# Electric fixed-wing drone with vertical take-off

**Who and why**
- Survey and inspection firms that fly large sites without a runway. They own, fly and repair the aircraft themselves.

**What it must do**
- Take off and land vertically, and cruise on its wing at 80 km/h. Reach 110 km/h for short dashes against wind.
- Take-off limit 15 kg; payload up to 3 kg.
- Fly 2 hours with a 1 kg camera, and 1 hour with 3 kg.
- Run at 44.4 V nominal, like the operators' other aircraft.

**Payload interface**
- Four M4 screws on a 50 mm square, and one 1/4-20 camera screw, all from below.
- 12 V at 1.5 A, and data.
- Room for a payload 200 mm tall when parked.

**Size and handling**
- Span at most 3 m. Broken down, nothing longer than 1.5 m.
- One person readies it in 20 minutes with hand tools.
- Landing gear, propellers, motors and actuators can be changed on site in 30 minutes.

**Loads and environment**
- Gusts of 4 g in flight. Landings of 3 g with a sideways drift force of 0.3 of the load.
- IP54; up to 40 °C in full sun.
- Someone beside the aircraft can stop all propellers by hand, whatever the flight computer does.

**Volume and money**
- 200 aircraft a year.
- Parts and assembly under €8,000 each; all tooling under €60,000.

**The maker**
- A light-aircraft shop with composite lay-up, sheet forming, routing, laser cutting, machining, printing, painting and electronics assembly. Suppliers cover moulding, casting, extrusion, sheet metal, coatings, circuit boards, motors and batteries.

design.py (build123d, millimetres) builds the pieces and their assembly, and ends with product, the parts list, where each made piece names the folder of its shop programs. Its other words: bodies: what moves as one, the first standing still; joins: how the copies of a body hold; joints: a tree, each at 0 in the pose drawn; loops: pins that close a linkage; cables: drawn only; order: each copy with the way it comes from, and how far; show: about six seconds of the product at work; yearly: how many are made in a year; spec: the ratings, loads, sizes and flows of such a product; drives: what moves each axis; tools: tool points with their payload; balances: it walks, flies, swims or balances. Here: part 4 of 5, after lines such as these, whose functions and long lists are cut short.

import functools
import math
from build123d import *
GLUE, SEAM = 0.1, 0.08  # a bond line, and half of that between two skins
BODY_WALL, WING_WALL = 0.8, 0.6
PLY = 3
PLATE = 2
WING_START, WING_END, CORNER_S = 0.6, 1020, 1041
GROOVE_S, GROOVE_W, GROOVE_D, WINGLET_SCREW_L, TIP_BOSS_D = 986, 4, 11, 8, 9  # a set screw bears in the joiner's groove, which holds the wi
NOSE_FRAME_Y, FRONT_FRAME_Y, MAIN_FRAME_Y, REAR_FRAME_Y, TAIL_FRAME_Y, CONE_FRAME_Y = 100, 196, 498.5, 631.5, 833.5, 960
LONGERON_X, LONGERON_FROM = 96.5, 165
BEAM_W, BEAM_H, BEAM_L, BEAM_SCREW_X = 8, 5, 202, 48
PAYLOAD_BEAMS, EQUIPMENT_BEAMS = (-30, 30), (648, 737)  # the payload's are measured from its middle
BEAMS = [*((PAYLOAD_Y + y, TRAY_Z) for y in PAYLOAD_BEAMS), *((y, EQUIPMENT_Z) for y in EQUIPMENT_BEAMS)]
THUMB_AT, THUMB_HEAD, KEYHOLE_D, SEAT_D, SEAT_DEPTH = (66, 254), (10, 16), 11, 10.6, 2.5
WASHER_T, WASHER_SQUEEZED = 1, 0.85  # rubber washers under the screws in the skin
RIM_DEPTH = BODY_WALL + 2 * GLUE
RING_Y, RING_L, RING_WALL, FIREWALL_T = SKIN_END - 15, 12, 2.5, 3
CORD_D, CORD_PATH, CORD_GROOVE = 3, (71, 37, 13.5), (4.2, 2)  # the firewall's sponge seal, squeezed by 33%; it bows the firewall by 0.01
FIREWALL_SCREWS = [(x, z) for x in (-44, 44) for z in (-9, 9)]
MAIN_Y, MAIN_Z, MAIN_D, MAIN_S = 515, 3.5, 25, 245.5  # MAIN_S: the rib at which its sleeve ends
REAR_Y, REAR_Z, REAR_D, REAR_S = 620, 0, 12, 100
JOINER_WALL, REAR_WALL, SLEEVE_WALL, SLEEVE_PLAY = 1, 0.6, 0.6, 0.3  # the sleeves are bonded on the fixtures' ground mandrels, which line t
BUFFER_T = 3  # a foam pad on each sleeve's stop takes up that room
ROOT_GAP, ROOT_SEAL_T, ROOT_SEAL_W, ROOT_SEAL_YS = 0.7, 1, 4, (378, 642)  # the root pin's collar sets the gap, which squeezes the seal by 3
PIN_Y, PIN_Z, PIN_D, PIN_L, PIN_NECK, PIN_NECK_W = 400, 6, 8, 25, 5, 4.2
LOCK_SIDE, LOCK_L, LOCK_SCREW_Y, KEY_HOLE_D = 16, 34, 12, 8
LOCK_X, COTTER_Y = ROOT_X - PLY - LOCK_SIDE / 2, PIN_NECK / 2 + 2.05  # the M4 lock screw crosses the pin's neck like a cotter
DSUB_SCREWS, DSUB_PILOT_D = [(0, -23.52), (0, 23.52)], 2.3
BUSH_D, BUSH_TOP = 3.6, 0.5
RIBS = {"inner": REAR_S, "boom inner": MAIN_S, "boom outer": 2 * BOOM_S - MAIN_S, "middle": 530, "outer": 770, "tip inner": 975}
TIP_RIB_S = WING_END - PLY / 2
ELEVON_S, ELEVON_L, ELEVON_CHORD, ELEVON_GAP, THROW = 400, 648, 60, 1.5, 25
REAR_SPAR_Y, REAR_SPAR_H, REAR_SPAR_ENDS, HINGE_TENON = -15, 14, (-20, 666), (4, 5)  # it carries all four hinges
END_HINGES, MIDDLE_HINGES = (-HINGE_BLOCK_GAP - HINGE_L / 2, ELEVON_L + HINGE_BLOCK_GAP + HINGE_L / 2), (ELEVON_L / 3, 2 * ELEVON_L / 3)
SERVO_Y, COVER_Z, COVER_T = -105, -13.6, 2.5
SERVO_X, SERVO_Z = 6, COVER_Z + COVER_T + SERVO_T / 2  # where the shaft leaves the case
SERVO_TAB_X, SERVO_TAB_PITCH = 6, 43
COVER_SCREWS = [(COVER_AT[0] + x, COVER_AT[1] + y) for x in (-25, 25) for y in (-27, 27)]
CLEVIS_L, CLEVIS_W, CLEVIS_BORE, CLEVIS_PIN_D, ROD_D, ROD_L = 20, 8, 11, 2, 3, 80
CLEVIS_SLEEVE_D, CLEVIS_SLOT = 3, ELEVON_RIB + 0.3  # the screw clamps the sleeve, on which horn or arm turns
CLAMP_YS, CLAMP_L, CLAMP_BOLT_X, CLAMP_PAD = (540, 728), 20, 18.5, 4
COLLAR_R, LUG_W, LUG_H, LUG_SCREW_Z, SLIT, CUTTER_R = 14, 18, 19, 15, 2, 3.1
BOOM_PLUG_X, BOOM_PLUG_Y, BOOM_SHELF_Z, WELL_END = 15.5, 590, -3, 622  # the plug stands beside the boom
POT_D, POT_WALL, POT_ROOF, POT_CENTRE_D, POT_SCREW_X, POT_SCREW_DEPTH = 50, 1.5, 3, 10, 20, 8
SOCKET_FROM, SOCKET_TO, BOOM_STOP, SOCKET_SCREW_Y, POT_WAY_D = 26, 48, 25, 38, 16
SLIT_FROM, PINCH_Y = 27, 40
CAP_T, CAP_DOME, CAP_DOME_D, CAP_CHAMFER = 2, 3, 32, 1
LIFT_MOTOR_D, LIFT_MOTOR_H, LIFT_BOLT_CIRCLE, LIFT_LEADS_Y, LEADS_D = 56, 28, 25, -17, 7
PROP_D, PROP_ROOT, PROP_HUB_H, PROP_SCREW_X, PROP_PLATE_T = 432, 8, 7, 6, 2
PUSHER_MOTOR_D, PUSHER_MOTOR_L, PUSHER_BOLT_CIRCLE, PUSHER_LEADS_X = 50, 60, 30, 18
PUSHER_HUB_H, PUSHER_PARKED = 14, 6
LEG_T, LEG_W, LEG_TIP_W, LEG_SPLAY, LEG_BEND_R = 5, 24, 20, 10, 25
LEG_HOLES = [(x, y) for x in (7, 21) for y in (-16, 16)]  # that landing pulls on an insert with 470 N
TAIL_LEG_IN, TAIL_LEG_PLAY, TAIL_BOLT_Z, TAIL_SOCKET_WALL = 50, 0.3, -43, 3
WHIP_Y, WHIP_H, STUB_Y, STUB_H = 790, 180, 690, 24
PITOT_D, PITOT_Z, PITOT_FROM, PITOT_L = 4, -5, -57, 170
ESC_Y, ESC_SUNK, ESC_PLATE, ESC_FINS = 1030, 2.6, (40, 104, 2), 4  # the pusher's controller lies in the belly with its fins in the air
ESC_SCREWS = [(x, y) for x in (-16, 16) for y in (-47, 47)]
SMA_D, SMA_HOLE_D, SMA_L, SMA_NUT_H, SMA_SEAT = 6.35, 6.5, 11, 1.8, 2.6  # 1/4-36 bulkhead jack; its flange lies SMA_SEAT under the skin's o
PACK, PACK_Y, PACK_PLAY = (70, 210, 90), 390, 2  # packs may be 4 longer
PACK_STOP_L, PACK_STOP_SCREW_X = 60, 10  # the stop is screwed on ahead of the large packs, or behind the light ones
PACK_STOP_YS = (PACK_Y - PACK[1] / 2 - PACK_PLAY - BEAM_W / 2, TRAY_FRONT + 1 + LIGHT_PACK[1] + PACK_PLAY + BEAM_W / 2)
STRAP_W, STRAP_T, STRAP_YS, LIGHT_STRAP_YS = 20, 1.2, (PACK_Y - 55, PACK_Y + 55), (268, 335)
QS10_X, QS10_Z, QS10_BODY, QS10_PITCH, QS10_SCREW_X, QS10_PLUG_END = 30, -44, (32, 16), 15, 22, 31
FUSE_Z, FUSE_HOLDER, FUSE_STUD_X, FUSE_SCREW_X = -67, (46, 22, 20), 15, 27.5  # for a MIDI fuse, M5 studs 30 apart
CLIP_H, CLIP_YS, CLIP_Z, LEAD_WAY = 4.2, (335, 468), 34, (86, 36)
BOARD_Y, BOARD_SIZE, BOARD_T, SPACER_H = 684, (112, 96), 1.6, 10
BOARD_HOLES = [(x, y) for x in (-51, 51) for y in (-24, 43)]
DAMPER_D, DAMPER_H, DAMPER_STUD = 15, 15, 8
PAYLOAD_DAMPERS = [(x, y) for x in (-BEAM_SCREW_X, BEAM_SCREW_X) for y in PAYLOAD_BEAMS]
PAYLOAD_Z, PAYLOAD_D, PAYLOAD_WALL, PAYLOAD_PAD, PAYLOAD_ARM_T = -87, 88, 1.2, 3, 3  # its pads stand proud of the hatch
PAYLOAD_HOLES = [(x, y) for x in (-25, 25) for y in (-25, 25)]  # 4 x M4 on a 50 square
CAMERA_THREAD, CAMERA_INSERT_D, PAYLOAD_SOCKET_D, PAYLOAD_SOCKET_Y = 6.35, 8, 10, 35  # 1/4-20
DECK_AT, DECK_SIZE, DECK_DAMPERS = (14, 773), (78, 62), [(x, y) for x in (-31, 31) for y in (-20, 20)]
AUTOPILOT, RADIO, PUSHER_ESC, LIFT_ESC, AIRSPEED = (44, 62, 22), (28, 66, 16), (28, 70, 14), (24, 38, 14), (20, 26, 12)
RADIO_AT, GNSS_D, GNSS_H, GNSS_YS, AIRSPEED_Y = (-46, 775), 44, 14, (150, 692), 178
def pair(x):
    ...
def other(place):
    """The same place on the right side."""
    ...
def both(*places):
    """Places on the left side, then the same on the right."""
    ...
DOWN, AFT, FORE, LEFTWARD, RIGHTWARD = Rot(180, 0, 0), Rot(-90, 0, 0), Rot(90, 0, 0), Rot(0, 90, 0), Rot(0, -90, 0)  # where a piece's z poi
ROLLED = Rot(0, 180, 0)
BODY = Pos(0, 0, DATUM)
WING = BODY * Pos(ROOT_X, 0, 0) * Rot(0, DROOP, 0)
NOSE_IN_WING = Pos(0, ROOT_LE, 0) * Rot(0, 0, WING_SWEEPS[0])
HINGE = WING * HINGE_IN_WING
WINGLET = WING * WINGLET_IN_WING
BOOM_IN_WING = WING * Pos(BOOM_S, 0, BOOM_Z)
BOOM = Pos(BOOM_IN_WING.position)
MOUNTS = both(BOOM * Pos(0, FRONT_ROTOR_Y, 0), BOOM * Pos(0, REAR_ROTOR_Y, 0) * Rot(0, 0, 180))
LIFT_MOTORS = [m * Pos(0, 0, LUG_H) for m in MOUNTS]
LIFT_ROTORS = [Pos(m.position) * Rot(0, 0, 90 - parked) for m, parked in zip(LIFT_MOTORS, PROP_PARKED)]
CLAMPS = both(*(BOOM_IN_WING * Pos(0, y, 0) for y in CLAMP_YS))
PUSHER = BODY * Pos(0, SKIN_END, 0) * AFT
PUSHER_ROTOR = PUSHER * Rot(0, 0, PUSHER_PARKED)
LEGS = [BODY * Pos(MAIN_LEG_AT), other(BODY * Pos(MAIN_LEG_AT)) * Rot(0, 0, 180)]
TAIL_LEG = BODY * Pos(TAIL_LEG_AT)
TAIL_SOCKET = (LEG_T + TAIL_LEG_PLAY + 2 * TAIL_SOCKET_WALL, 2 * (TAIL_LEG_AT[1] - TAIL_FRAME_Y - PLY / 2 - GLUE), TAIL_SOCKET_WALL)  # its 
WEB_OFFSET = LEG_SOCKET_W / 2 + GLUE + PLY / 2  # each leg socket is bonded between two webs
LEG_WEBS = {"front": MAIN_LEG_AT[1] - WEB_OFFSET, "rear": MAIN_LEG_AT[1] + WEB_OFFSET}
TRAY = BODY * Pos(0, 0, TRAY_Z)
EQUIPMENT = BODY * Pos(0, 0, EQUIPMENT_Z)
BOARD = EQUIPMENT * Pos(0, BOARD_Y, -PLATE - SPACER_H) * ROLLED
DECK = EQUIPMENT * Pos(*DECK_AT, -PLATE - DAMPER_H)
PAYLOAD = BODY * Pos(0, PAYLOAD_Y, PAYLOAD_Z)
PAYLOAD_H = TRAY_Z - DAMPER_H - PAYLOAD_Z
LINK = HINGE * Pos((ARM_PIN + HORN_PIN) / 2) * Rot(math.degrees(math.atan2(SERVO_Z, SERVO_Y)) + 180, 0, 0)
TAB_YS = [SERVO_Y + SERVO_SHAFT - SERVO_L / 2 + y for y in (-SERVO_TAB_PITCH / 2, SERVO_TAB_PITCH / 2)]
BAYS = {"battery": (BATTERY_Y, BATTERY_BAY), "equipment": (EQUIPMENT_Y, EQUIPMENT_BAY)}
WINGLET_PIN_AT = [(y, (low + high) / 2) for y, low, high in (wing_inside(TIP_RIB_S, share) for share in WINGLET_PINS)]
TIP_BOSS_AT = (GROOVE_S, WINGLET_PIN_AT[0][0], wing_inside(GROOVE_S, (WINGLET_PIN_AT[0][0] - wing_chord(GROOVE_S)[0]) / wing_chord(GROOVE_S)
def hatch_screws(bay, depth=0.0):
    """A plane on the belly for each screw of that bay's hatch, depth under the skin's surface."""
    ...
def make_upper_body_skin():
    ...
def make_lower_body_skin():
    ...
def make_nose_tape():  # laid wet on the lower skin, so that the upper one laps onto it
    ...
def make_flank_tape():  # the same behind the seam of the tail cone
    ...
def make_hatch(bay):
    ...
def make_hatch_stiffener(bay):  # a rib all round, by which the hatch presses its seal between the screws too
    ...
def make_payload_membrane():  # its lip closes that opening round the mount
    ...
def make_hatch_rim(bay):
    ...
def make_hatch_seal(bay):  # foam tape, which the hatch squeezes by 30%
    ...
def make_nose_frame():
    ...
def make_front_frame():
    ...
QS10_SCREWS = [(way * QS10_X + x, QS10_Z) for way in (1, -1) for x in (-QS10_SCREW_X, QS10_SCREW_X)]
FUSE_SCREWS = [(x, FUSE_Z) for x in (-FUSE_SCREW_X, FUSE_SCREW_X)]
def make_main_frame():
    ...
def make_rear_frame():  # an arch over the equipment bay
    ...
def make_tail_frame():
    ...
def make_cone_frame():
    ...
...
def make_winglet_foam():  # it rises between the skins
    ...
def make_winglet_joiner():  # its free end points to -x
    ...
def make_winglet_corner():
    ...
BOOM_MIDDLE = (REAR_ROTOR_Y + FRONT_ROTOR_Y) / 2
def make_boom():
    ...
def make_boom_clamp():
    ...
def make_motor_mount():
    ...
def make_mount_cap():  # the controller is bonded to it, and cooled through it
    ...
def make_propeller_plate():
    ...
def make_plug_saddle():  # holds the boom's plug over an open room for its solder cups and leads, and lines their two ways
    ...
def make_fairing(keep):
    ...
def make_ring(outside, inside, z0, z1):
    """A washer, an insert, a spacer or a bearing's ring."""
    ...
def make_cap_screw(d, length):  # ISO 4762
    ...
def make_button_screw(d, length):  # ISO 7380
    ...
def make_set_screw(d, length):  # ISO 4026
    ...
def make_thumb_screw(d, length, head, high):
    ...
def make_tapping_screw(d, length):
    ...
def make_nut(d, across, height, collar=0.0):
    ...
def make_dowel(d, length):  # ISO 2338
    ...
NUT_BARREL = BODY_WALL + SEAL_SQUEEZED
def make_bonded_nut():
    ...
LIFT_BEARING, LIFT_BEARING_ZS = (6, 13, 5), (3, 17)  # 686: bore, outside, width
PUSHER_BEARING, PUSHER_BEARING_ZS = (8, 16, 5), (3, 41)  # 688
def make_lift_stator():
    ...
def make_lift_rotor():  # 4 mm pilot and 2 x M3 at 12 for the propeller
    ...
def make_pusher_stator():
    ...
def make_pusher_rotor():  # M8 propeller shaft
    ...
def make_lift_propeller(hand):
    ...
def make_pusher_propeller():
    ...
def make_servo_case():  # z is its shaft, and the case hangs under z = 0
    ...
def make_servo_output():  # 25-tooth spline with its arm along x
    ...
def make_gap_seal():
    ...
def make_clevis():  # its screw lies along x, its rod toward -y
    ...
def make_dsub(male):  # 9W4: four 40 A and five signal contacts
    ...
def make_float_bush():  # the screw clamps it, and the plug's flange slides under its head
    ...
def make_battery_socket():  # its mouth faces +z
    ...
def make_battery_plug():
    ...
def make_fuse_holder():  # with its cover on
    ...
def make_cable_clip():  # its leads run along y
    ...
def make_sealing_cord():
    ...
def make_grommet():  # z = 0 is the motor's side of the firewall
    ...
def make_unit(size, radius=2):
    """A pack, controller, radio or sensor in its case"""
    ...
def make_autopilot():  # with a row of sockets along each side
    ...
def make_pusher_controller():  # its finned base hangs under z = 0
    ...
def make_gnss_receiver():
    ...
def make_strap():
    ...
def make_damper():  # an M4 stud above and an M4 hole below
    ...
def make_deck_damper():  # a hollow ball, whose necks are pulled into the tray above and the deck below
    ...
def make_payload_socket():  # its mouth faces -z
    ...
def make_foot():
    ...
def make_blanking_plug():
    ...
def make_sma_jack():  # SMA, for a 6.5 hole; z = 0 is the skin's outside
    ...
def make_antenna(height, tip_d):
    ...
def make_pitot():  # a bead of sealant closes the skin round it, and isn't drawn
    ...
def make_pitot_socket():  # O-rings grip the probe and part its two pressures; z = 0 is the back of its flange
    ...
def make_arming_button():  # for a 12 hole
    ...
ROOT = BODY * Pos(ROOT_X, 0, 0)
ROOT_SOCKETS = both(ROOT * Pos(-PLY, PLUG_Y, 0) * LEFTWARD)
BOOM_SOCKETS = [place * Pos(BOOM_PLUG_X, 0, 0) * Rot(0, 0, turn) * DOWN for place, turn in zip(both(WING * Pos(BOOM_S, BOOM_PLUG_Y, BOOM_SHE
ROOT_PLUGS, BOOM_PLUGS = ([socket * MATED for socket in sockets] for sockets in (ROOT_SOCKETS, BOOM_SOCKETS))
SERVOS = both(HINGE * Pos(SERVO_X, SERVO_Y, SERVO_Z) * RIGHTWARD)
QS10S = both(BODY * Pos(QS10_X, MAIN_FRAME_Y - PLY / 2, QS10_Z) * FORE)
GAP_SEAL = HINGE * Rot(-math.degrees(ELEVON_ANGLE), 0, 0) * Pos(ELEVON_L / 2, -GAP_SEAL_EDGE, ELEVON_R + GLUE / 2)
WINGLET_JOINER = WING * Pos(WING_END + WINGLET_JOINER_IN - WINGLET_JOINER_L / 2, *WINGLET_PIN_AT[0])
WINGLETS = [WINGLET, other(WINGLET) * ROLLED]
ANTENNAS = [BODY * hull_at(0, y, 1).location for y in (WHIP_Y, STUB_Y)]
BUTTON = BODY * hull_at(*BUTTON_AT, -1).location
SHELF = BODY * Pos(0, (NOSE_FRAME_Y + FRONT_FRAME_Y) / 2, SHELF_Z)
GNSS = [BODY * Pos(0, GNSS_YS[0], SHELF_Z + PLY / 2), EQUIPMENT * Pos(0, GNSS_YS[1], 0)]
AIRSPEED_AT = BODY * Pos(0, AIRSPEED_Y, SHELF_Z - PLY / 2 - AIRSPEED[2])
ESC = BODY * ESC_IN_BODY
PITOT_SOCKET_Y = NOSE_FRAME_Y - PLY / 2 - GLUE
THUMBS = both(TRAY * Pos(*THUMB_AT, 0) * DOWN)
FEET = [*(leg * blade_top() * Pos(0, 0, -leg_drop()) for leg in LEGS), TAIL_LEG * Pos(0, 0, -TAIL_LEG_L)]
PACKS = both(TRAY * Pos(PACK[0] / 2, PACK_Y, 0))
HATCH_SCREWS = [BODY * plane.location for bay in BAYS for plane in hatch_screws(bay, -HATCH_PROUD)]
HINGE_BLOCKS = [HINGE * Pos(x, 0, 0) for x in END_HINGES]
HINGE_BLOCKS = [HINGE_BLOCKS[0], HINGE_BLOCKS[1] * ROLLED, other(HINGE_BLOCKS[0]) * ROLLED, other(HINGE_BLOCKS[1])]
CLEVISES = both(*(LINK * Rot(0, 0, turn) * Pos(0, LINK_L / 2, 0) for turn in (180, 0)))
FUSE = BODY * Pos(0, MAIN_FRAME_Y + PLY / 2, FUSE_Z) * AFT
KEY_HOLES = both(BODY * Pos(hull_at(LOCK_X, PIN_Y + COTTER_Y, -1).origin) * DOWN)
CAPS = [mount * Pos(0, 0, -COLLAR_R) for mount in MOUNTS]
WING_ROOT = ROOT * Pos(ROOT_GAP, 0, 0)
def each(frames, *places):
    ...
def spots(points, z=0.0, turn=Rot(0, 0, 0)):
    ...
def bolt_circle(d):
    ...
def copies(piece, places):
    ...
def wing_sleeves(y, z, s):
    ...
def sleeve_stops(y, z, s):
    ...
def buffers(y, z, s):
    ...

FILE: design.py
def ribs(name):
    return copies(make_rib(name), both(WING * Pos(RIBS[name], 0, 0)))


def bearing_rings(bearing, inner):
    bore_d, outside, width = bearing
    return make_ring(bore_d + 2.4, bore_d, 0, width) if inner else make_ring(outside, bore_d + 2.6, 0, width)


if __name__ == "__main__":
    assembly = Compound(children=[
        BODY * make_lower_body_skin(),  # Lower body skin-1
        BODY * make_upper_body_skin(),  # Upper body skin-1
        BODY * make_nose_tape(),  # Nose seam tape-1
        *copies(make_flank_tape(), [BODY, BODY * ROLLED]),  # Flank seam tape
        BODY * make_hatch_rim("battery"),  # Battery hatch rim-1
        BODY * make_hatch_rim("equipment"),  # Equipment hatch rim-1
        BODY * make_hatch_seal("battery"),  # Battery hatch seal-1
        BODY * make_hatch_seal("equipment"),  # Equipment hatch seal-1
        BODY * make_hatch("battery"),  # Battery hatch-1
        BODY * make_hatch("equipment"),  # Equipment hatch-1
        BODY * make_hatch_stiffener("battery"),  # Battery hatch stiffener-1
        BODY * make_hatch_stiffener("equipment"),  # Equipment hatch stiffener-1
        BODY * make_payload_membrane(),  # Payload membrane-1
        *copies(make_bonded_nut(), [BODY * p.location * DOWN for bay in BAYS for p in hatch_screws(bay, RIM_DEPTH + BODY_WALL + 0.05)]),  # Hatch nut
        *copies(make_ring(7, 3, 0, WASHER_T), HATCH_SCREWS),  # Hatch washer
        *copies(make_thumb_screw(3, 6, 9, 3.5), each(HATCH_SCREWS, Pos(0, 0, WASHER_SQUEEZED))),  # Hatch screw
        BODY * Pos(0, NOSE_FRAME_Y, 0) * make_nose_frame(),  # Nose frame-1
        BODY * Pos(0, FRONT_FRAME_Y, 0) * make_front_frame(),  # Front frame-1
        BODY * Pos(0, MAIN_FRAME_Y, 0) * make_main_frame(),  # Main frame-1
        BODY * Pos(0, REAR_FRAME_Y, 0) * make_rear_frame(),  # Rear frame-1
        BODY * Pos(0, TAIL_FRAME_Y, 0) * make_tail_frame(),  # Tail frame-1
        BODY * Pos(0, CONE_FRAME_Y, 0) * make_cone_frame(),  # Cone frame-1
        *copies(make_tail_web(), both(BODY * Pos(WEB_OFFSET, 0, 0))),  # Tail web
        SHELF * make_nose_shelf(),  # Nose shelf-1
        *copies(make_longeron(), both(BODY * Pos(LONGERON_X, 0, 0))),  # Longeron

        *copies(make_leg_web("front"), [BODY * Pos(0, LEG_WEBS["front"], 0) * Rot(0, 0, turn) for turn in (0, 180)]),  # Front leg web
        *copies(make_leg_web("rear"), [BODY * Pos(0, LEG_WEBS["rear"], 0) * Rot(0, 0, turn) for turn in (0, 180)]),  # Rear leg web
        *copies(make_cable_clip(), both(*(BODY * Pos(LONGERON_X - PLY / 2, y, CLIP_Z) * RIGHTWARD for y in CLIP_YS))),  # Cable clip
        *copies(make_tray_beam(), [BODY * Pos(0, y, z) for y, z in BEAMS]),  # Tray beam
        BODY * make_tray_guide(),  # Left tray guide-1
        BODY * right(make_tray_guide()),  # Right tray guide-1
        BODY * make_tray_hanger(),  # Left tray hanger-1
        BODY * right(make_tray_hanger()),  # Right tray hanger-1
        *copies(make_ring(5, 4, -8, 0), THUMBS),  # Hanger insert
        *copies(make_body_root_rib(), both(ROOT * Pos(-PLY / 2, 0, 0))),  # Body root rib
        *copies(make_root_seal(), [ROOT, other(ROOT * Pos(ROOT_SEAL_T, 0, 0))]),  # Root seal
        BODY * Pos(0, MAIN_Y, MAIN_Z) * make_body_sleeve(MAIN_D),  # Main body sleeve-1
        BODY * Pos(0, REAR_Y, REAR_Z) * make_body_sleeve(REAR_D),  # Rear body sleeve-1
        BODY * Pos(0, MAIN_Y, MAIN_Z) * make_joiner(MAIN_D, JOINER_WALL, MAIN_S),  # Main joiner-1
        BODY * Pos(0, REAR_Y, REAR_Z) * make_joiner(REAR_D, REAR_WALL, REAR_S),  # Rear joiner-1
        *copies(make_lock_block(), [BODY * Pos(LOCK_X, PIN_Y, PIN_Z), BODY * Pos(-LOCK_X, PIN_Y, PIN_Z) * ROLLED]),  # Lock block
        *copies(make_button_screw(3, 12), both(*(ROOT * Pos(0, PIN_Y + y, PIN_Z) * LEFTWARD for y in (-LOCK_SCREW_Y, LOCK_SCREW_Y)))),  # Lock block screw
        *copies(make_cap_screw(4, LOCK_SIDE), both(BODY * Pos(LOCK_X, PIN_Y + COTTER_Y, PIN_Z - LOCK_SIDE / 2) * DOWN)),  # Wing lock screw
        *copies(make_blanking_plug(), KEY_HOLES),  # Key hole plug
        *copies(make_dsub(False), ROOT_SOCKETS),  # Root socket
        *copies(make_plug_carrier(), ROOT_SOCKETS + ROOT_PLUGS),  # Plug carrier
        *copies(make_tapping_screw(2.9, 6.5), each(ROOT_SOCKETS, *spots(DSUB_SCREWS)) + each(ROOT_PLUGS, *spots(DSUB_SCREWS, BUSH_TOP))),  # Root plug screw
        *copies(make_leg_socket(), LEGS),  # Leg socket
        *copies(make_ring(5, 4, -8, 0), each(LEGS, *spots(LEG_HOLES, 0, DOWN))),  # Leg insert
        *copies(make_main_leg(), LEGS),  # Main leg
        *copies(make_button_screw(4, 12), each(LEGS, *spots(LEG_HOLES, -LEG_T, DOWN))),  # Leg screw
        TAIL_LEG * make_tail_socket(),  # Tail socket-1
        TAIL_LEG * make_tail_leg(),  # Tail leg-1
        TAIL_LEG * Pos(TAIL_SOCKET[0] / 2, 0, TAIL_BOLT_Z) * LEFTWARD * make_button_screw(4, 20),  # Tail leg screw-1
        TAIL_LEG * Pos(-TAIL_SOCKET[0] / 2, 0, TAIL_BOLT_Z) * RIGHTWARD * make_nut(4, 7, 3.2, 1.8),  # Tail leg nut-1
        *copies(make_foot(), FEET),  # Foot
        BODY * make_antenna_bracket(),  # Antenna bracket-1
        ANTENNAS[1] * Pos(0, 0, -SMA_SEAT) * make_ring(12, 6.4, 0, 1.6),  # Jack washer-1
        *copies(make_sma_jack(), ANTENNAS),  # Antenna jack
        *copies(make_ring(10, SMA_D, 0, WASHER_T), ANTENNAS),  # Antenna washer
        *copies(make_nut(SMA_D, 8, SMA_NUT_H), each(ANTENNAS, Pos(0, 0, WASHER_SQUEEZED))),  # Antenna nut
        ANTENNAS[0] * make_antenna(WHIP_H, 5),  # Whip antenna-1
        ANTENNAS[1] * make_antenna(STUB_H, 9),  # Stub antenna-1
        BODY * Pos(0, PITOT_FROM, PITOT_Z) * AFT * make_pitot(),  # Pitot tube-1
        BODY * Pos(0, PITOT_SOCKET_Y, PITOT_Z) * AFT * make_pitot_socket(),  # Pitot socket-1
        BUTTON * make_arming_button(),  # Arming button-1
        BUTTON * Pos(0, 0, -BODY_WALL - 0.35) * DOWN * make_nut(12, 14, 2),  # Button nut-1
        AIRSPEED_AT * make_unit(AIRSPEED, 1),  # Airspeed sensor-1
        *copies(make_gnss_receiver(), GNSS),  # GNSS receiver
        BODY * make_tail_ring(),  # Tail ring-1
        *copies(make_ring(4, 3, -5, 0), each([PUSHER], *spots(FIREWALL_SCREWS, -FIREWALL_T))),  # Tail insert
        PUSHER * Pos(0, 0, CORD_D / 2 - CORD_GROOVE[1] - FIREWALL_T) * make_sealing_cord(),  # Firewall seal-1
        PUSHER * make_firewall(),  # Firewall-1
        PUSHER * Pos(PUSHER_LEADS_X, 0, 0) * make_grommet(),  # Firewall grommet-1
        BODY * make_tail_cowl(),  # Tail cowl-1
        *copies(make_cap_screw(3, 10), each([PUSHER], *spots(FIREWALL_SCREWS, 2))),  # Cowl screw
        PUSHER * make_pusher_stator(),  # Pusher stator-1
        PUSHER_ROTOR * make_pusher_rotor(),  # Pusher rotor-1
        *copies(bearing_rings(PUSHER_BEARING, False), [PUSHER * Pos(0, 0, z) for z in PUSHER_BEARING_ZS]),  # Pusher bearing outer ring
        *copies(bearing_rings(PUSHER_BEARING, True), [PUSHER * Pos(0, 0, z) for z in PUSHER_BEARING_ZS]),  # Pusher bearing inner ring
        *copies(make_cap_screw(4, 8), each([PUSHER], *spots(bolt_circle(PUSHER_BOLT_CIRCLE), -FIREWALL_T, DOWN))),  # Pusher motor screw
        PUSHER_ROTOR * Pos(0, 0, PUSHER_MOTOR_L + PUSHER_HUB_H) * DOWN * make_pusher_propeller(),  # Pusher propeller-1
        PUSHER_ROTOR * Pos(0, 0, PUSHER_MOTOR_L + PUSHER_HUB_H) * make_ring(16, 8.4, 0, 1.6),  # Pusher washer-1
        PUSHER_ROTOR * Pos(0, 0, PUSHER_MOTOR_L + PUSHER_HUB_H + 1.6) * make_nut(8, 13, 6.8, 2.4),  # Pusher nut-1
        ESC * make_controller_frame(),  # Controller frame-1
        ESC * make_controller_gasket(),  # Controller gasket-1
        ESC * make_pusher_controller(),  # Pusher controller-1
        *copies(make_tapping_screw(2.9, 9.5), each([ESC], *spots(ESC_SCREWS, -ESC_PLATE[2], DOWN))),  # Controller screw
        EQUIPMENT * make_equipment_tray(),  # Equipment tray-1
        *copies(make_button_screw(4, 8), [EQUIPMENT * Pos(x, y, -PLATE) * DOWN for y in EQUIPMENT_BEAMS for x in (-BEAM_SCREW_X, BEAM_SCREW_X)]),  # Tray screw
        *copies(make_nut(3, 5.5, SPACER_H), each([BOARD], *spots(BOARD_HOLES, -SPACER_H))),  # Board spacer
        BOARD * make_power_board(),  # Power board-1
        *copies(make_button_screw(3, 6), each([BOARD], *spots(BOARD_HOLES, -SPACER_H - PLATE, DOWN), *spots(BOARD_HOLES, BOARD_T))),  # Board screw
        *copies(make_damper(), each([PAYLOAD], *spots(PAYLOAD_DAMPERS, PAYLOAD_H + DAMPER_H))),  # Damper
        *copies(make_deck_damper(), each([DECK], *spots(DECK_DAMPERS, DAMPER_H))),  # Deck damper
        *copies(make_button_screw(4, 8), each([PAYLOAD], *spots(PAYLOAD_DAMPERS, PAYLOAD_H - PAYLOAD_ARM_T, DOWN))),  # Payload damper screw
        PAYLOAD * make_payload_plate(),  # Payload plate-1
        *copies(make_ring(5, 4, -8, 0), each([PAYLOAD], *spots(PAYLOAD_HOLES, 0, DOWN))),  # Payload insert
        PAYLOAD * make_ring(CAMERA_INSERT_D, CAMERA_THREAD, 0, 8),  # Camera insert-1
        PAYLOAD * Pos(0, PAYLOAD_SOCKET_Y, PAYLOAD_PAD) * make_payload_socket(),  # Payload socket-1
        DECK * make_autopilot_deck(),  # Autopilot deck-1
        DECK * Pos(0, 0, -PLATE) * ROLLED * make_autopilot(),  # Autopilot-1
        EQUIPMENT * Pos(*RADIO_AT, -PLATE) * ROLLED * make_unit(RADIO),  # Radio-1
        TRAY * make_battery_tray(),  # Battery tray-1
        TRAY * Pos(0, PACK_STOP_YS[0], 0) * make_pack_stop(),  # Pack stop-1
        *copies(make_button_screw(4, 6), both(TRAY * Pos(PACK_STOP_SCREW_X, PACK_STOP_YS[0], -PLATE) * DOWN)),  # Pack stop screw
        TRAY * Pos(0, 0, -PLATE) * make_tray_grip(),  # Tray grip-1
        *copies(make_thumb_screw(4, 12, *THUMB_HEAD), each(THUMBS, Pos(0, 0, PLATE))),  # Battery screw
        *copies(make_unit(PACK, 3), PACKS),  # Battery pack
        *copies(make_strap(), [TRAY * Pos(0, y, 0) for y in STRAP_YS]),  # Battery strap
        *copies(make_battery_socket(), QS10S),  # Battery socket
        *copies(make_battery_plug(), QS10S),  # Battery plug
        FUSE * make_fuse_holder(),  # Main fuse-1
        *copies(make_button_screw(3, 10), [BODY * Pos(x, MAIN_FRAME_Y - PLY / 2 - 2 * (z == QS10_Z), z) * FORE for x, z in QS10_SCREWS + FUSE_SCREWS]),  # Main frame screw
        *copies(make_nut(3, 5.5, 2.4, 1.6), [BODY * Pos(x, MAIN_FRAME_Y + PLY / 2 + 2 * (z == FUSE_Z), z) * AFT for x, z in QS10_SCREWS + FUSE_SCREWS]),  # Main frame nut
        WING * make_wing_skin(-1),  # Left lower wing skin-1
        WING * make_wing_skin(1),  # Left upper wing skin-1
        other(WING) * right(make_wing_skin(-1)),  # Right lower wing skin-1
        other(WING) * right(make_wing_skin(1)),  # Right upper wing skin-1
        WING * NOSE_IN_WING * make_nose_strip(),  # Left nose strip-1
        other(WING * NOSE_IN_WING) * right(make_nose_strip()),  # Right nose strip-1
        WING * make_wing_foam(),  # Left wing foam-1
        other(WING) * right(make_wing_foam()),  # Right wing foam-1
        WING * make_harness_duct(),  # Left harness duct-1
        other(WING) * right(make_harness_duct()),  # Right harness duct-1
        *copies(make_servo_duct(), both(WING * SERVO_DUCT_IN_WING)),  # Servo duct
        *copies(make_front_spar(), both(WING * SPAR_IN_WING)),  # Front spar
        *copies(make_rear_spar(), [HINGE * Pos(0, REAR_SPAR_Y, 0), other(HINGE * Pos(0, REAR_SPAR_Y, 0)) * ROLLED]),  # Rear spar
        *copies(make_spar_cap(), both(WING * spar_cap_place(-1), WING * spar_cap_place(1))),  # Spar cap
        *copies(make_spar_block(), both(ROOT * spar_block_place())),  # Spar block
        WING * make_joiner_block(),  # Left joiner block-1
        other(WING) * right(make_joiner_block()),  # Right joiner block-1
        WING * make_tip_block(),  # Left tip block-1
        other(WING) * right(make_tip_block()),  # Right tip block-1
        *copies(make_wing_root_rib(), both(WING_ROOT * Pos(PLY / 2, 0, 0))),  # Wing root rib
        *ribs("inner"),  # Inner rib
        *ribs("boom inner"),  # Boom inner rib
        *ribs("boom outer"),  # Boom outer rib
        *ribs("middle"),  # Middle rib
        *ribs("outer"),  # Outer rib
        *ribs("tip inner"),  # Tip inner rib
        *copies(make_tip_rib(), both(WING * Pos(TIP_RIB_S, 0, 0))),  # Tip rib
        *copies(make_wing_sleeve(MAIN_D, MAIN_S), wing_sleeves(MAIN_Y, MAIN_Z, MAIN_S)),  # Main wing sleeve
        *copies(make_wing_sleeve(REAR_D, REAR_S), wing_sleeves(REAR_Y, REAR_Z, REAR_S)),  # Rear wing sleeve
        *copies(make_sleeve_stop(MAIN_D), sleeve_stops(MAIN_Y, MAIN_Z, MAIN_S)),  # Main sleeve stop
        *copies(make_sleeve_stop(REAR_D), sleeve_stops(REAR_Y, REAR_Z, REAR_S)),  # Rear sleeve stop
        *copies(make_ring(MAIN_D, 0, 0, BUFFER_T), buffers(MAIN_Y, MAIN_Z, MAIN_S)),  # Main joiner buffer
        *copies(make_ring(REAR_D, 0, 0, BUFFER_T), buffers(REAR_Y, REAR_Z, REAR_S)),  # Rear joiner buffer
        *copies(make_root_pin(), both(WING_ROOT * Pos(0, PIN_Y, PIN_Z) * RIGHTWARD)),  # Root pin
        *copies(make_ring(12, 6.4, 0, 1.6), both(WING_ROOT * Pos(PLY, PIN_Y, PIN_Z) * LEFTWARD)),  # Root pin washer
        *copies(make_nut(6, 10, 5.2, 1.8), both(WING_ROOT * Pos(PLY + 1.6, PIN_Y, PIN_Z) * LEFTWARD)),  # Root pin nut
        *copies(make_dsub(True), ROOT_PLUGS),  # Root plug
        *copies(make_float_bush(), each(ROOT_PLUGS + BOOM_PLUGS, *spots(DSUB_SCREWS))),  # Float bush
        *copies(make_front_hardpoint(), CLAMPS[0::2]),  # Front hardpoint
        *copies(make_rear_hardpoint(), CLAMPS[1::2]),  # Rear hardpoint
        *copies(make_ring(5, 4, -8, 0), each(CLAMPS, *spots(pair(CLAMP_BOLT_X), COLLAR_R, DOWN))),  # Hardpoint insert
        *copies(make_dsub(False), BOOM_SOCKETS),  # Boom socket
        *copies(make_elevon_skin(), each(both(HINGE * Pos(ELEVON_L / 2, 0, 0)), ROLLED, Rot(0, 0, 0))),  # Elevon skin
        *copies(make_elevon_spar(), both(HINGE * Pos(ELEVON_L / 2, ELEVON_SPAR_Y, 0))),  # Elevon spar
        HINGE * make_elevon_rib(horn=True),  # Left horn rib-1
        other(HINGE) * right(make_elevon_rib(horn=True)),  # Right horn rib-1
        *copies(make_elevon_rib(), [HINGE * Pos(ELEVON_L, 0, 0) * ROLLED, other(HINGE * Pos(ELEVON_L, 0, 0))]),  # Elevon end rib
        *copies(make_hinge_knuckle(), both(*(HINGE * Pos(x, 0, 0) for x in MIDDLE_HINGES))),  # Hinge knuckle
        *copies(make_hinge_arm(), both(*(HINGE * Pos(x, 0, 0) for x in MIDDLE_HINGES))),  # Hinge arm
        *copies(make_hinge_pin(), [HINGE, other(HINGE) * ROLLED]),  # Hinge pin
        *copies(make_hinge_block(), HINGE_BLOCKS),  # Hinge block
        *copies(make_gap_seal(), both(GAP_SEAL)),  # Gap seal
        HINGE * make_servo_frame(),  # Left servo frame-1
        other(HINGE) * right(make_servo_frame()),  # Right servo frame-1
        HINGE * make_servo_cover(),  # Left servo cover-1
        other(HINGE) * right(make_servo_cover()),  # Right servo cover-1
        *copies(make_servo_case(), SERVOS),  # Servo case
        *copies(make_servo_output(), [SERVOS[0] * Rot(0, 0, 180), SERVOS[1]]),  # Servo output
        *copies(make_tapping_screw(2.2, 6.5), both(*(HINGE * Pos(SERVO_X + SERVO_TAB_X, y, SERVO_Z) * RIGHTWARD for y in TAB_YS))),  # Servo screw
        *copies(make_tapping_screw(2.2, 9.5), both(*each([HINGE], *spots(COVER_SCREWS, COVER_Z, DOWN)))),  # Servo cover screw
        *copies(make_ring(ROD_D, 0, -ROD_L, 0), both(LINK * Pos(0, ROD_L / 2, 0) * AFT)),  # Pushrod
        *copies(make_clevis(), CLEVISES),  # Clevis
        *copies(make_nut(ROD_D, 5.5, 2.4), each(CLEVISES, Pos(0, -CLEVIS_L, 0) * FORE)),  # Pushrod nut
        *copies(make_ring(CLEVIS_SLEEVE_D, CLEVIS_PIN_D + 0.05, -CLEVIS_SLOT / 2, CLEVIS_SLOT / 2), each(CLEVISES, LEFTWARD)),  # Clevis sleeve
        *copies(make_cap_screw(CLEVIS_PIN_D, CLEVIS_W), each(CLEVISES, Pos(CLEVIS_W / 2, 0, 0) * LEFTWARD)),  # Clevis screw
        WING * make_winglet_corner(),  # Left winglet corner-1
        other(WING) * right(make_winglet_corner()),  # Right winglet corner-1
        *copies(make_winglet_skin(1), WINGLETS),  # Winglet skin A
        *copies(make_winglet_skin(-1), WINGLETS),  # Winglet skin B
        *copies(make_winglet_foam(), WINGLETS),  # Winglet foam
        *copies(make_winglet_spar(), both(WINGLET * winglet_spar_place())),  # Winglet spar
        *copies(make_winglet_joiner(), [WINGLET_JOINER, other(WINGLET_JOINER) * ROLLED]),  # Winglet joiner
        *copies(make_dowel(4, 24), both(WING * Pos(WING_END + GLUE + 10, *WINGLET_PIN_AT[1]) * RIGHTWARD)),  # Winglet pin
        *copies(make_ring(5, 4, -6, 0), both(WING * Pos(TIP_BOSS_AT) * DOWN)),  # Winglet insert
        *copies(make_set_screw(4, WINGLET_SCREW_L), both(WING * Pos(GROOVE_S, *WINGLET_PIN_AT[0]) * DOWN * Pos(0, 0, GROOVE_D / 2 + WINGLET_SCREW_L))),  # Winglet screw
        *copies(make_boom(), both(BOOM * Pos(0, BOOM_MIDDLE, 0))),  # Boom
        *copies(make_boom_clamp(), CLAMPS),  # Boom clamp
        *copies(make_cap_screw(3, 16), each(CLAMPS, Pos(LUG_W / 2, 0, -LUG_SCREW_Z) * LEFTWARD)),  # Clamp pinch screw
        *copies(make_cap_screw(4, 12), each(CLAMPS, *spots(pair(CLAMP_BOLT_X), COLLAR_R - CLAMP_PAD, DOWN))),  # Boom screw
        *copies(make_plug_saddle(), both(BOOM_IN_WING * Pos(0, BOOM_PLUG_Y, 0))),  # Plug saddle
        *copies(make_dsub(True), BOOM_PLUGS),  # Boom plug
        *copies(make_tapping_screw(2.9, 6.5), each(BOOM_SOCKETS, *spots(DSUB_SCREWS)) + each(BOOM_PLUGS, *spots(DSUB_SCREWS, BUSH_TOP))),  # Boom plug screw
        *copies(make_fairing(Keep.TOP), both(BOOM_IN_WING)),  # Front fairing
        *copies(make_fairing(Keep.BOTTOM), both(BOOM_IN_WING)),  # Rear fairing
        *copies(make_motor_mount(), MOUNTS),  # Motor mount
        *copies(make_cap_screw(3, 16), each(MOUNTS, Pos(LUG_W / 2, PINCH_Y, LUG_SCREW_Z) * LEFTWARD)),  # Mount pinch screw

        *copies(make_button_screw(3, 5), each(CAPS, Pos(0, SOCKET_SCREW_Y, 0) * DOWN)),  # Mount lock screw
        *copies(make_mount_cap(), CAPS),  # Mount cap
        *copies(make_unit(LIFT_ESC), CAPS),  # Lift controller
        *copies(make_button_screw(3, 8), each(CAPS, *spots(pair(POT_SCREW_X), -CAP_T, DOWN))),  # Cap screw
        *copies(make_lift_stator(), LIFT_MOTORS),  # Lift stator
        *copies(make_lift_rotor(), LIFT_ROTORS),  # Lift rotor
        *copies(bearing_rings(LIFT_BEARING, False), each(LIFT_MOTORS, *(Pos(0, 0, z) for z in LIFT_BEARING_ZS))),  # Lift bearing outer ring
        *copies(bearing_rings(LIFT_BEARING, True), each(LIFT_MOTORS, *(Pos(0, 0, z) for z in LIFT_BEARING_ZS))),  # Lift bearing inner ring
        *copies(make_cap_screw(3, 8), each(LIFT_MOTORS, *spots(bolt_circle(LIFT_BOLT_CIRCLE), -POT_ROOF, DOWN))),  # Lift motor screw
        *copies(make_lift_propeller(-1), each([LIFT_ROTORS[0], LIFT_ROTORS[3]], Pos(0, 0, LIFT_MOTOR_H))),  # Clockwise propeller
        *copies(make_lift_propeller(1), each(LIFT_ROTORS[1:3], Pos(0, 0, LIFT_MOTOR_H))),  # Anticlockwise propeller
        *copies(make_propeller_plate(), each(LIFT_ROTORS, Pos(0, 0, LIFT_MOTOR_H + PROP_HUB_H))),  # Propeller plate
        *copies(make_button_screw(3, 14), each(LIFT_ROTORS, *spots(pair(PROP_SCREW_X), LIFT_MOTOR_H + PROP_HUB_H + PROP_PLATE_T))),  # Propeller screw
    ])


# ================================================================ Product

GREY, DARK = "#7c848c paint", "#2b2c2a paint"
SIDES = ("Left", "Right")
ROTORS = ("front left rotor", "rear left rotor", "front right rotor", "rear right rotor")
LIFT_PROPELLERS = ("Clockwise propeller-1", "Anticlockwise propeller-1", "Anticlockwise propeller-2", "Clockwise propeller-2")
LIFT_MOTOR = "brushless outrunner motor 56 x 28, 240 rpm/V, 44 V 1400 W, with two 686 bearings"
PUSHER_MOTOR = "brushless outrunner motor 50 x 60, 210 rpm/V, 44 V 1500 W, with two 688 bearings"
SERVO = "sealed digital servo 36 x 15 x 30, 7.4 V 2 A, 2 N m, steel gears"
DSUB_PLUG = "sealed D-sub 9W4 plug, 4 x 40 A, on two float bushes"
FOAM = "two-part polyurethane pouring resin that rises to a rigid foam of 25 kg/m3"
TAPE = "glass-fibre tape 16 x 0.3, laid in epoxy"
PITCHES = {2: 0.4, 3: 0.5, 4: 0.7, SMA_D: 0.706, 8: 1.25, 12: 0.75}
UP, LOW, BACK, FRONT = [0, 0, 1], [0, 0, -1], [0, 1, 0], [0, -1, 0]


def made(material, finish, *names):
    return {name: {"folder": name.lower().replace(" ", "_"), "material": material, "finish": finish} for name in names}


def standard(code, *names, finish="blackened steel"):
    return {name: {"bought": code, "finish": finish} for name in names}


def unit(what, finish, grams, **more):
    return {"bought": what, "finish": finish, "grams": grams, **more}


def thread(d, start, end, male=False):
    return {"male": male, "d": d, "pitch": PITCHES[d], "from": start, "to": end}


def tapped(d, points, z0, z1, male=False):
    return [thread(d, [x, y, z0], [x, y, z1], male) for x, y in points]


def of(name, k=0, count=1):
    """The k-th set of count copies of a piece."""
    return [f"{name}-{k * count + i + 1}" for i in range(count)]


def at(place, *point):
    return [round(v, 3) for v in (place * Pos(*point)).position]


def way(place, *direction):
    return [round(v, 6) for v in (place * Pos(*direction)).position - place.position]


def put(pieces, direction=None, travel=40):
    return {"put": pieces, **({"from": direction, "travel": travel} if direction else {})}


def group(name, steps, direction, travel):
    return [{"group": name, "steps": steps}, put([f"@{name}"], direction, travel)]


def joined(how, these, those):
    return [[a, b, how] for a in these for b in those]


def paired(how, these, those):
    return [[a, b, how] for a, b in zip(these, those)]


def sided(place, k):
    """A place on side k, and the sign of its outboard x."""
    return (other(place), -1) if k else (place, 1)


pieces = {
    **made("ABS", GREY, "Lower body skin", "Upper body skin", "Battery hatch", "Equipment hatch", "Elevon skin", "Winglet skin A", "Winglet skin B", *(f"{side} {half} wing skin" for side in SIDES for half in ("lower", "upper"))),
    **made("ABS", "dark grey plastic", "Battery hatch rim", "Equipment hatch rim", "Left nose strip", "Right nose strip"),
    **made("foam", "black rubber", "Root seal", "Controller gasket"),
    **made("plywood", "plywood", "Nose frame", "Front frame", "Main frame", "Rear frame", "Tail frame", "Cone frame", "Nose shelf", "Longeron", "Front leg web", "Rear leg web", "Tail web", "Front spar", "Rear spar", "Tip rib", "Main sleeve stop", "Rear sleeve stop", *(f"{name.capitalize()} rib" for name in RIBS)),
    **made("plywood", GREY, "Body root rib", "Wing root rib"),
    **made("spruce", "spruce", "Spar block"),
    **made("phenolic laminate", "black plastic", "Main body sleeve", "Rear body sleeve", "Main wing sleeve", "Rear wing sleeve", "Battery tray", "Autopilot deck"),
    **made("PA12", GREY, "Tail cowl", "Elevon end rib", "Payload plate", *(f"{side} {name}" for side in SIDES for name in ("horn rib", "servo cover", "winglet corner"))),
    **made("PA12", "#2b2c2a plastic", "Leg socket", "Tail socket", "Antenna bracket", "Tail ring", "Hinge block", "Front hardpoint", "Rear hardpoint", "Plug saddle", "Plug carrier", "Front fairing", "Rear fairing", "Hinge arm", "Hinge knuckle", "Tray grip", "Controller frame", "Battery hatch stiffener", "Equipment hatch stiffener"),
    **made("PA12", "#2b2c2a plastic", *(f"{side} {name}" for side in SIDES for name in ("servo frame", "joiner block", "tip block", "tray guide", "tray hanger", "harness duct"))),
    **made("aluminium 7075-T6", "anodised black", "Main joiner", "Rear joiner", "Winglet joiner", "Boom", "Boom clamp", "Elevon spar", "Spar cap", "Winglet spar"),
    **made("aluminium 7075-T6", DARK, "Main leg", "Tail leg"),
    **made("aluminium 6061-T6", "anodised black", "Motor mount", "Mount cap", "Propeller plate", "Equipment tray", "Firewall"),
    **made("aluminium 6061-T6", "aluminium", "Tray beam", "Pack stop", "Lock block"),
    **made("stainless steel 316", "stainless steel", "Root pin"),
    **made("stainless steel 304", "stainless steel", "Hinge pin"),
    **made("FR4", "green", "Power board"),
    # Machine screws without a locknut have a nylon locking patch on their thread
    **standard("ISO7380 M3x5", "Mount lock screw"),
    **standard("ISO7380 M3x6", "Board screw", finish="stainless steel"),
    **standard("ISO7380 M3x8", "Cap screw"),
    **standard("ISO7380 M3x10", "Main frame screw"),
    **standard("ISO7380 M3x12", "Lock block screw"),
    **standard("ISO7380 M3x14", "Propeller screw"),
    **standard("ISO7380 M4x6", "Pack stop screw"),
    **standard("ISO7380 M4x8", "Tray screw", "Payload damper screw"),
    **standard("ISO7380 M4x12", "Leg screw"),
    **standard("ISO7380 M4x20", "Tail leg screw"),
    **standard("ISO4762 M3x8", "Lift motor screw"),
    **standard("ISO4762 M3x10", "Cowl screw"),
    **standard("ISO4762 M3x16", "Clamp pinch screw", "Mount pinch screw"),
    **standard("ISO4762 M4x8", "Pusher motor screw"),
    **standard("ISO4762 M4x12", "Boom screw"),
    **standard("ISO4762 M4x16", "Wing lock screw"),
    **standard("ISO4762 M2x8", "Clevis screw", finish="stainless steel"),
    **standard("ISO4026 M4x8", "Winglet screw", finish="stainless steel"),
    **standard("ROD M3x80", "Pushrod", finish="stainless steel"),
    **standard("TAPPING 2.2x6.5", "Servo screw", finish="stainless steel"),
    **standard("TAPPING 2.2x9.5", "Servo cover screw", finish="stainless steel"),
    **standard("TAPPING 2.9x6.5", "Root plug screw", "Boom plug screw", finish="stainless steel"),
    **standard("TAPPING 2.9x9.5", "Controller screw", finish="stainless steel"),
    **standard("INSERT M4x8", "Leg insert", "Hanger insert", "Hardpoint insert", "Payload insert", finish="brass"),
    **standard("INSERT M3x5", "Tail insert", finish="brass"),
    **standard("INSERT M4x6", "Winglet insert", finish="brass"),
    **standard("ISO2338 4x24", "Winglet pin", finish="stainless steel"),
    **standard("ISO7089 M6", "Root pin washer", "Jack washer", finish="stainless steel"),
    **standard("ISO4032 M3", "Pushrod nut", finish="stainless steel"),
    **standard("ISO10511 M3", "Main frame nut", finish="stainless steel"),
    **standard("ISO10511 M4", "Tail leg nut", finish="stainless steel"),
    **standard("ISO7040 M6", "Root pin nut", finish="stainless steel"),
    **standard("ISO7089 M8", "Pusher washer", finish="stainless steel"),
    **standard("ISO7040 M8", "Pusher nut", finish="stainless steel"),
    "Hatch nut": unit("flanged bonding nut M3 with a 5 x 2.2 barrel", "stainless steel", 0.7, threads=tapped(3, [(0, 0)], -NUT_BARREL, 2.5)),
    "Battery hatch seal": unit("self-adhesive EPDM foam sealing tape 10 x 2", "black rubber", 3, material="foam"),
    "Equipment hatch seal": unit("self-adhesive EPDM foam sealing tape 10 x 2", "black rubber", 3, material="foam"),
    "Main joiner buffer": unit("self-adhesive EPDM foam pad 25 x 3", "black rubber", 0.2, material="foam"),
    "Rear joiner buffer": unit("self-adhesive EPDM foam pad 12 x 3", "black rubber", 0.1, material="foam"),
    "Hatch screw": unit("knurled thumb screw M3 x 6, head 9", "stainless steel", 1.9, threads=tapped(3, [(0, 0)], -6, 0, male=True)),
    "Hatch washer": unit("EPDM sealing washer 3 x 7 x 1", "grey rubber", 0.1, material="rubber"),  # it clings to its screw
    "Battery screw": unit("thumb screw M4 x 12 with a knurled aluminium head 10 x 16", "aluminium", 5, threads=tapped(4, [(0, 0)], -12, 0, male=True)),
    "Camera insert": unit("knurled brass heat-set insert 1/4-20 x 8", "brass", 1.3, threads=[{**thread(CAMERA_THREAD, [0, 0, 0], [0, 0, 8]), "pitch": 1.27}]),
    "Payload socket": unit("sealed six-pole panel socket, 12 V 3 A and data", "black plastic", 4),
    "Nose seam tape": unit(TAPE, "white fabric", 6.5, material="fabric"),
    "Flank seam tape": unit(TAPE, "white fabric", 2.7, material="fabric"),
    **{f"{side} wing foam": unit(FOAM, "#d8c98f plastic", 196, material="resin") for side in SIDES},
    "Servo duct": unit("spiral-wound paper tube 10 x 0.3", "#b8935f plastic", 1.5, material="card"),
    "Winglet foam": unit(FOAM, "#d8c98f plastic", 10, material="resin"),
    "Antenna washer": unit("EPDM sealing washer 6.35 x 10 x 1", "grey rubber", 0.1, material="rubber"),
    "Payload membrane": unit("self-adhesive EPDM ring 87.2 x 102 x 1", "grey rubber", 2.5, material="rubber"),
    "Firewall seal": unit("EPDM sponge cord 3, joined to a loop of 193", "black rubber", 0.7, material="foam"),
    "Firewall grommet": unit("push-in rubber grommet 6.6 for a 10 hole", "black rubber", 0.5, material="rubber"),
    "Cable clip": unit("self-adhesive nylon cable clip 12 x 12", "white plastic", 0.4),
    "Clevis sleeve": unit("brass spacer sleeve 2 x 3 x 3.3", "brass", 0.1),
    "Main fuse": unit("MIDI fuse 150 A 58 V in its covered holder", "black plastic", 38),
    "Button nut": unit("panel nut M12 x 0.75", "stainless steel", 1, threads=tapped(12, [(0, 0)], 0, 2)),
    "Antenna nut": unit("SMA panel nut 1/4-36", "brass", 0.4, threads=tapped(SMA_D, [(0, 0)], 0, SMA_NUT_H)),
    "Key hole plug": unit("rubber blanking plug for an 8 mm hole", "grey rubber", 0.4, material="rubber"),
    "Board spacer": unit("hexagon spacer M3 x 10, tapped through", "aluminium", 0.5, threads=tapped(3, [(0, 0)], 0, SPACER_H)),
    "Damper": unit("rubber vibration mount 15 x 15, M4 stud and M4 hole", "black rubber", 5, threads=tapped(4, [(0, 0)], DAMPER_STUD, 0, male=True) + tapped(4, [(0, 0)], -DAMPER_H, 5.5 - DAMPER_H)),
    "Deck damper": unit("hollow silicone damping ball 14 x 15 for 6 mm holes, 1 N/mm", "grey rubber", 1.2, material="silicone"),
    "Foot": unit("rubber end cap for 20 x 5 flat bar", "black rubber", 3, material="rubber"),
    "Battery strap": unit("hook-and-loop battery strap 20 x 550", "black fabric", 8, material="fabric"),
    "Gap seal": unit("self-adhesive polyester gap seal 16 x 0.25", GREY, 3, material="PET", flexible=True),
    "Clevis": unit("aluminium clevis M3, for an M2 screw", "aluminium", 1.8, threads=[thread(ROD_D, [0, -CLEVIS_L, 0], [0, CLEVIS_BORE - CLEVIS_L, 0]), thread(CLEVIS_PIN_D, [-CLEVIS_SLOT / 2, 0, 0], [-CLEVIS_W / 2, 0, 0])]),
    "Root socket": unit("sealed D-sub 9W4 socket, 4 x 40 A", "zinc steel", 14),
    "Boom socket": unit("sealed D-sub 9W4 socket, 4 x 40 A", "zinc steel", 14),
    "Root plug": unit(DSUB_PLUG, "zinc steel", 12),
    "Boom plug": unit(DSUB_PLUG, "zinc steel", 12),
    "Float bush": unit(DSUB_PLUG, "zinc steel", 0.1),
    "Battery socket": unit("QS10 panel connector, 180 A", "black plastic", 22),
    "Battery plug": unit("QS10-S anti-spark plug, 180 A", "black plastic", 20),
    "Battery pack": unit("lithium-ion battery pack 6S 22.2 V 28 Ah with protection circuit and thermistor", "#24456e plastic", 2400),
    "Autopilot": unit("autopilot with two inertial sensors, barometer and compass, 5 V 3 W, second input 6 to 8.4 V", "#d9772b plastic", 60),
    "Radio": unit("data radio with two antenna ports, 12 V 4 W", "aluminium", 45),
    "GNSS receiver": unit("RTK satellite receiver with patch antenna, 5 V 0.5 W", "black plastic", 25),
    "Airspeed sensor": unit("differential pressure sensor, 5 V", "black plastic", 6),
    "Pitot tube": unit("plug-in pitot-static tube 4 x 170", "stainless steel", 6),
    "Pitot socket": unit("quick-release pitot socket with O-rings and two nipples", "aluminium", 3),
    "Arming button": unit("sealed latching stop button 12 mm, normally closed, 36 V 2 A, with a ring lamp", "red plastic", 5, threads=tapped(12, [(0, 0)], -9, 0, male=True)),
    "Antenna jack": unit("SMA bulkhead jack", "brass", 3, threads=tapped(SMA_D, [(0, 0)], SMA_L, 0, male=True)),
    "Whip antenna": unit("whip antenna 900 MHz, SMA", "black plastic", 14, threads=tapped(SMA_D, [(0, 0)], WASHER_T + SMA_NUT_H, SMA_L)),
    "Stub antenna": unit("stub antenna 2.4 GHz, SMA", "dark grey plastic", 5, threads=tapped(SMA_D, [(0, 0)], WASHER_T + SMA_NUT_H, SMA_L)),
    "Lift controller": unit("potted brushless motor controller 12S 50 V 60 A, opto-isolated", "black plastic", 22),
    "Pusher controller": unit("sealed brushless motor controller 12S 50 V 60 A on a finned base, opto-isolated", "anodised black", 79),
    "Lift stator": unit(LIFT_MOTOR, "copper", 125, threads=tapped(3, bolt_circle(LIFT_BOLT_CIRCLE), 0, 5)),
    "Lift rotor": unit(LIFT_MOTOR, "aluminium", 75, threads=tapped(3, pair(PROP_SCREW_X), LIFT_MOTOR_H, LIFT_MOTOR_H - 5)),
    "Lift bearing outer ring": unit(LIFT_MOTOR, "steel", 2),
    "Lift bearing inner ring": unit(LIFT_MOTOR, "steel", 1),
    "Pusher stator": unit(PUSHER_MOTOR, "copper", 215, threads=tapped(4, bolt_circle(PUSHER_BOLT_CIRCLE), 0, 5)),
    "Pusher rotor": unit(PUSHER_MOTOR, "aluminium", 130, threads=tapped(8, [(0, 0)], PUSHER_MOTOR_L + PUSHER_HUB_H + 13, PUSHER_MOTOR_L + PUSHER_HUB_H - 2, male=True)),
    "Pusher bearing outer ring": unit(PUSHER_MOTOR, "steel", 3),
    "Pusher bearing inner ring": unit(PUSHER_MOTOR, "steel", 1),
    "Clockwise propeller": unit("carbon propeller 17 x 7, clockwise", "#33352f plastic", 27),
    "Anticlockwise propeller": unit("carbon propeller 17 x 7, anticlockwise", "#33352f plastic", 27),
    "Pusher propeller": unit("carbon pusher propeller 17 x 12", "#232420 plastic", 45),
    "Servo case": unit(SERVO, "black plastic", 33),
    "Servo output": unit(SERVO, "aluminium", 3),
}

BODY_SKINS = ["Lower body skin-1", "Upper body skin-1"]
CROSS_FRAMES = ["Front frame-1", "Main frame-1", "Rear frame-1"]
SEAM_TAPES = ["Nose seam tape-1", *of("Flank seam tape", 0, 2)]
TRAY_GUIDES = ["Left tray guide-1", "Right tray guide-1"]
TRAY_HANGERS = ["Left tray hanger-1", "Right tray hanger-1"]
BODY_SLEEVES = ["Main body sleeve-1", "Rear body sleeve-1"]
LONGERONS, TAIL_WEBS = of("Longeron", 0, 2), of("Tail web", 0, 2)
MAIN_WEBS = of("Front leg web", 0, 2) + of("Rear leg web", 0, 2)
PUSHER_UNIT = ["Pusher stator-1", "Pusher rotor-1", *of("Pusher bearing outer ring", 0, 2), *of("Pusher bearing inner ring", 0, 2)]

bodies = {"frame": [], "pusher": ["Pusher rotor-1", *of("Pusher bearing inner ring", 0, 2), "Pusher propeller-1", "Pusher washer-1", "Pusher nut-1"]}
joints = [{"name": "pusher", "type": "hinge", "on": "frame", "moves": "pusher", "at": at(PUSHER, 0, 0, PUSHER_MOTOR_L / 2), "axis": FRONT}]  # it runs the negative way, in which the propeller's drag tightens its nut
drives = [{"joint": "pusher", "by": ["Pusher stator-1", "Pusher rotor-1"], "rated": 0.9, "peak": 1.8, "speed": 8000 * 6}]
loops = []
joins = [
    *joined("glue", BODY_SKINS[:1], ["Upper body skin-1", "Battery hatch rim-1", "Equipment hatch rim-1", "Controller frame-1", *of("Leg socket", 0, 2), "Tail socket-1"]),
    *joined("glue", BODY_SKINS, [*SEAM_TAPES, *CROSS_FRAMES, "Nose frame-1", "Tail frame-1", "Cone frame-1", "Tail ring-1", *LONGERONS, *MAIN_WEBS, *TAIL_WEBS, *of("Body root rib", 0, 2)]),
    *joined("glue", LONGERONS, [*CROSS_FRAMES, "Tail frame-1", *of("Tray beam", 0, len(BEAMS)), *BODY_SLEEVES]),
    *joined("glue", of("Body root rib", 0, 2), [*BODY_SLEEVES, *CROSS_FRAMES[1:]]),
    *paired("glue", MAIN_WEBS * 3, LONGERONS * 2 + of("Body root rib", 0, 2) * 2 + of("Leg socket", 0, 2) * 2),
    *joined("glue", TAIL_WEBS, ["Tail frame-1", "Cone frame-1", "Tail socket-1"]),
    *joined("glue", ["Tail socket-1", "Antenna bracket-1"], ["Tail frame-1"]),
    ["Antenna bracket-1", "Upper body skin-1", "glue"],
    *paired("glue", TRAY_HANGERS * 2, LONGERONS + ["Front frame-1"] * 2),
    *paired("glue", of("Plug carrier", 0, 2) + of("Root seal", 0, 2), of("Body root rib", 0, 2) * 2),
    *joined("glue", TRAY_GUIDES, ["Main frame-1"]),
    *joined("glue", ["Nose shelf-1"], ["Nose frame-1", "Front frame-1"]),
    *joined("glue", ["Battery hatch rim-1"], ["Battery hatch seal-1", *of("Hatch nut", 0, 6)]),
    *joined("glue", ["Equipment hatch rim-1"], ["Equipment hatch seal-1", *of("Hatch nut", 1, 6)]),
    *joined("glue", ["Payload membrane-1", "Equipment hatch stiffener-1"], ["Equipment hatch-1"]),
    ["Battery hatch stiffener-1", "Battery hatch-1", "glue"],
    ["Tray grip-1", "Battery tray-1", "glue"],
    ["Controller gasket-1", "Controller frame-1", "glue"],
    ["Pitot socket-1", "Nose frame-1", "glue"],
    ["Payload socket-1", "Payload plate-1", "glue"],
    # These sit on double-sided tape, which conducts heat under the radio, and peels off
    *joined("glue", ["Equipment tray-1"], ["Radio-1", "GNSS receiver-2"]),
    *joined("glue", ["Nose shelf-1"], ["GNSS receiver-1", "Airspeed sensor-1"]),
    ["Autopilot-1", "Autopilot deck-1", "glue"],
    *[[clip, LONGERONS[k], "glue"] for k in range(2) for clip in of("Cable clip", k, 2)],
    # These are bedded in sealant, and their nuts hold them
    *paired("glue", of("Antenna jack", 0, 2), ["Antenna bracket-1", "Upper body skin-1"]),
    ["Arming button-1", "Lower body skin-1", "glue"],
    # All inserts, here and in the wings, are knurled and melted in
    *[[insert, f"Leg socket-{i + 1}", "press"] for i in range(2) for insert in of("Leg insert", i, 4)],
    *paired("press", of("Hanger insert", 0, 2), TRAY_HANGERS),
    *joined("press", [*of("Payload insert", 0, 4), "Camera insert-1"], ["Payload plate-1"]),
    *joined("press", of("Tail insert", 0, 4), ["Tail ring-1"]),
    *paired("press", of("Battery plug", 0, 2), of("Battery socket", 0, 2)),  # their sprung contacts hold them, and a hand parts them
    ["Pitot tube-1", "Pitot socket-1", "press"],  # its O-rings hold the probe, and a hand draws it
    *joined("press", of("Key hole plug", 0, 2), BODY_SKINS[:1]),
    ["Firewall grommet-1", "Firewall-1", "press"],
    *joined("press", of("Deck damper", 0, 4), ["Equipment tray-1", "Autopilot deck-1"]),
    *paired("press", of("Foot", 0, 3), [*of("Main leg", 0, 2), "Tail leg-1"]),
    *joined("tie", of("Battery strap", 0, 2), [*of("Battery pack", 0, 2), "Battery tray-1"]),  # hook-and-loop straps, closed on themselves
]


def root_rib_steps(k):
    out = [1 - 2 * k, 0, 0]
    inward = [-out[0], 0, 0]
    steps = [put(of("Body root rib", k)), put(of("Lock block", k) + of("Plug carrier", k), inward), put(of("Lock block screw", k, 2) + of("Root socket", k), out), put(of("Root plug screw", k, 2), out), put(of("Root seal", k), out)]
    socket = [put(of("Leg socket", k)), put(of("Leg insert", k, 4), LOW), put([MAIN_WEBS[k]], FRONT), put([MAIN_WEBS[k + 2]], BACK)]
    hanger = [put([TRAY_HANGERS[k]]), put(of("Hanger insert", k), LOW)]
    name = SIDES[k].lower()
    return [put(of("Cable clip", k, 2), inward, 20), *group(f"{name} hanger", hanger, inward, 20), *group(f"{name} leg socket", socket, out, 160), *group(f"{name} body root", steps, out, 60)]


def rim_steps(k, bay):
    nuts = [put([nut], way(place, 0, 0, -1)) for nut, place in zip(of("Hatch nut", k, 6), HATCH_SCREWS[6 * k :])]
    return group(f"{bay} rim", [put([f"{bay.capitalize()} hatch rim-1"]), *nuts], UP, 120)


def hatch_steps(k, bay, *more):
    name, places = f"{bay.capitalize()} hatch", HATCH_SCREWS[6 * k : 6 * k + 6]
    screws = [put(of(piece, 6 * k + i), way(place, 0, 0, 1)) for i, place in enumerate(places) for piece in ("Hatch washer", "Hatch screw")]
    return [*group(f"{bay} hatch", [put([f"{name}-1"]), put([f"{name} stiffener-1", *more], UP)], LOW, 50), *screws]


# Leads are laid in as each shell is closed, and the skins' seams are filled and painted over afterwards
order = [
    put(["Lower body skin-1"]),
    *rim_steps(0, "battery"), *rim_steps(1, "equipment"),
    put(["Controller frame-1"], UP, 80),
    put(["Arming button-1"], way(BUTTON, 0, 0, 1)), put(["Button nut-1"], way(BUTTON, 0, 0, -1), 20),
    *group("body frame", [
        put(["Longeron-1"]),
        put(of("Tray beam", 0, len(BEAMS)), [-1, 0, 0], 220),
        put(["Longeron-2"], [-1, 0, 0]),
        put(CROSS_FRAMES, UP, 180),
        put(["Tail frame-1"], BACK),
        *group("tail socket", [put(["Tail socket-1"]), put(TAIL_WEBS[:1], [1, 0, 0]), put(TAIL_WEBS[1:], [-1, 0, 0])], BACK, 40),
        put(["Cone frame-1"], BACK),
        put(of("Battery socket", 0, 2), FRONT), put(["Main fuse-1"], BACK, 20), put(of("Main frame screw", 0, 6), FRONT), put(of("Main frame nut", 0, 6), BACK, 20),
        put(TRAY_GUIDES, FRONT, 20),
        *group("nose", [put(["Nose shelf-1"]), put(["GNSS receiver-1"], UP), put(["Airspeed sensor-1"], LOW), put(["Nose frame-1"], FRONT), put(["Pitot socket-1"], FRONT)], FRONT, 120),
        put(BODY_SLEEVES, [1, 0, 0], 520),
        *root_rib_steps(0), *root_rib_steps(1),
    ], UP, 200),
    *group("tail ring", [put(["Tail ring-1"]), put(of("Tail insert", 0, 4), BACK)], UP, 80),
    put(SEAM_TAPES, UP, 100),
    *group("back", [put(["Upper body skin-1"]), put(["Antenna bracket-1", "Jack washer-1"], LOW), *(put(of(piece, i), way(place, 0, 0, z)) for i, place in enumerate(ANTENNAS) for piece, z in (("Antenna jack", -1), ("Antenna washer", 1), ("Antenna nut", 1)))], UP, 120),
    put(["Pitot tube-1"], FRONT, 180),
    put([*of("Main leg", 0, 2), "Tail leg-1"], LOW, 60),
    put(of("Leg screw", 0, 8), LOW), put(["Tail leg screw-1"], [1, 0, 0]), put(["Tail leg nut-1"], [-1, 0, 0]),
    *[put(of("Foot", i), way(foot, 0, 0, -1)) for i, foot in enumerate(FEET)],
    put(["Firewall seal-1"], BACK),
    *group("pusher drive", [put(PUSHER_UNIT), put(["Firewall-1"], FRONT), put([*of("Pusher motor screw", 0, 4), "Firewall grommet-1"], FRONT)], BACK, 60),
    put(["Tail cowl-1"], BACK, 110),
    put(of("Cowl screw", 0, 4), BACK, 60),
    put(["Controller gasket-1"], way(ESC, 0, 0, -1)), put(["Pusher controller-1"], way(ESC, 0, 0, -1)), put(of("Controller screw", 0, 4), way(ESC, 0, 0, -1)),
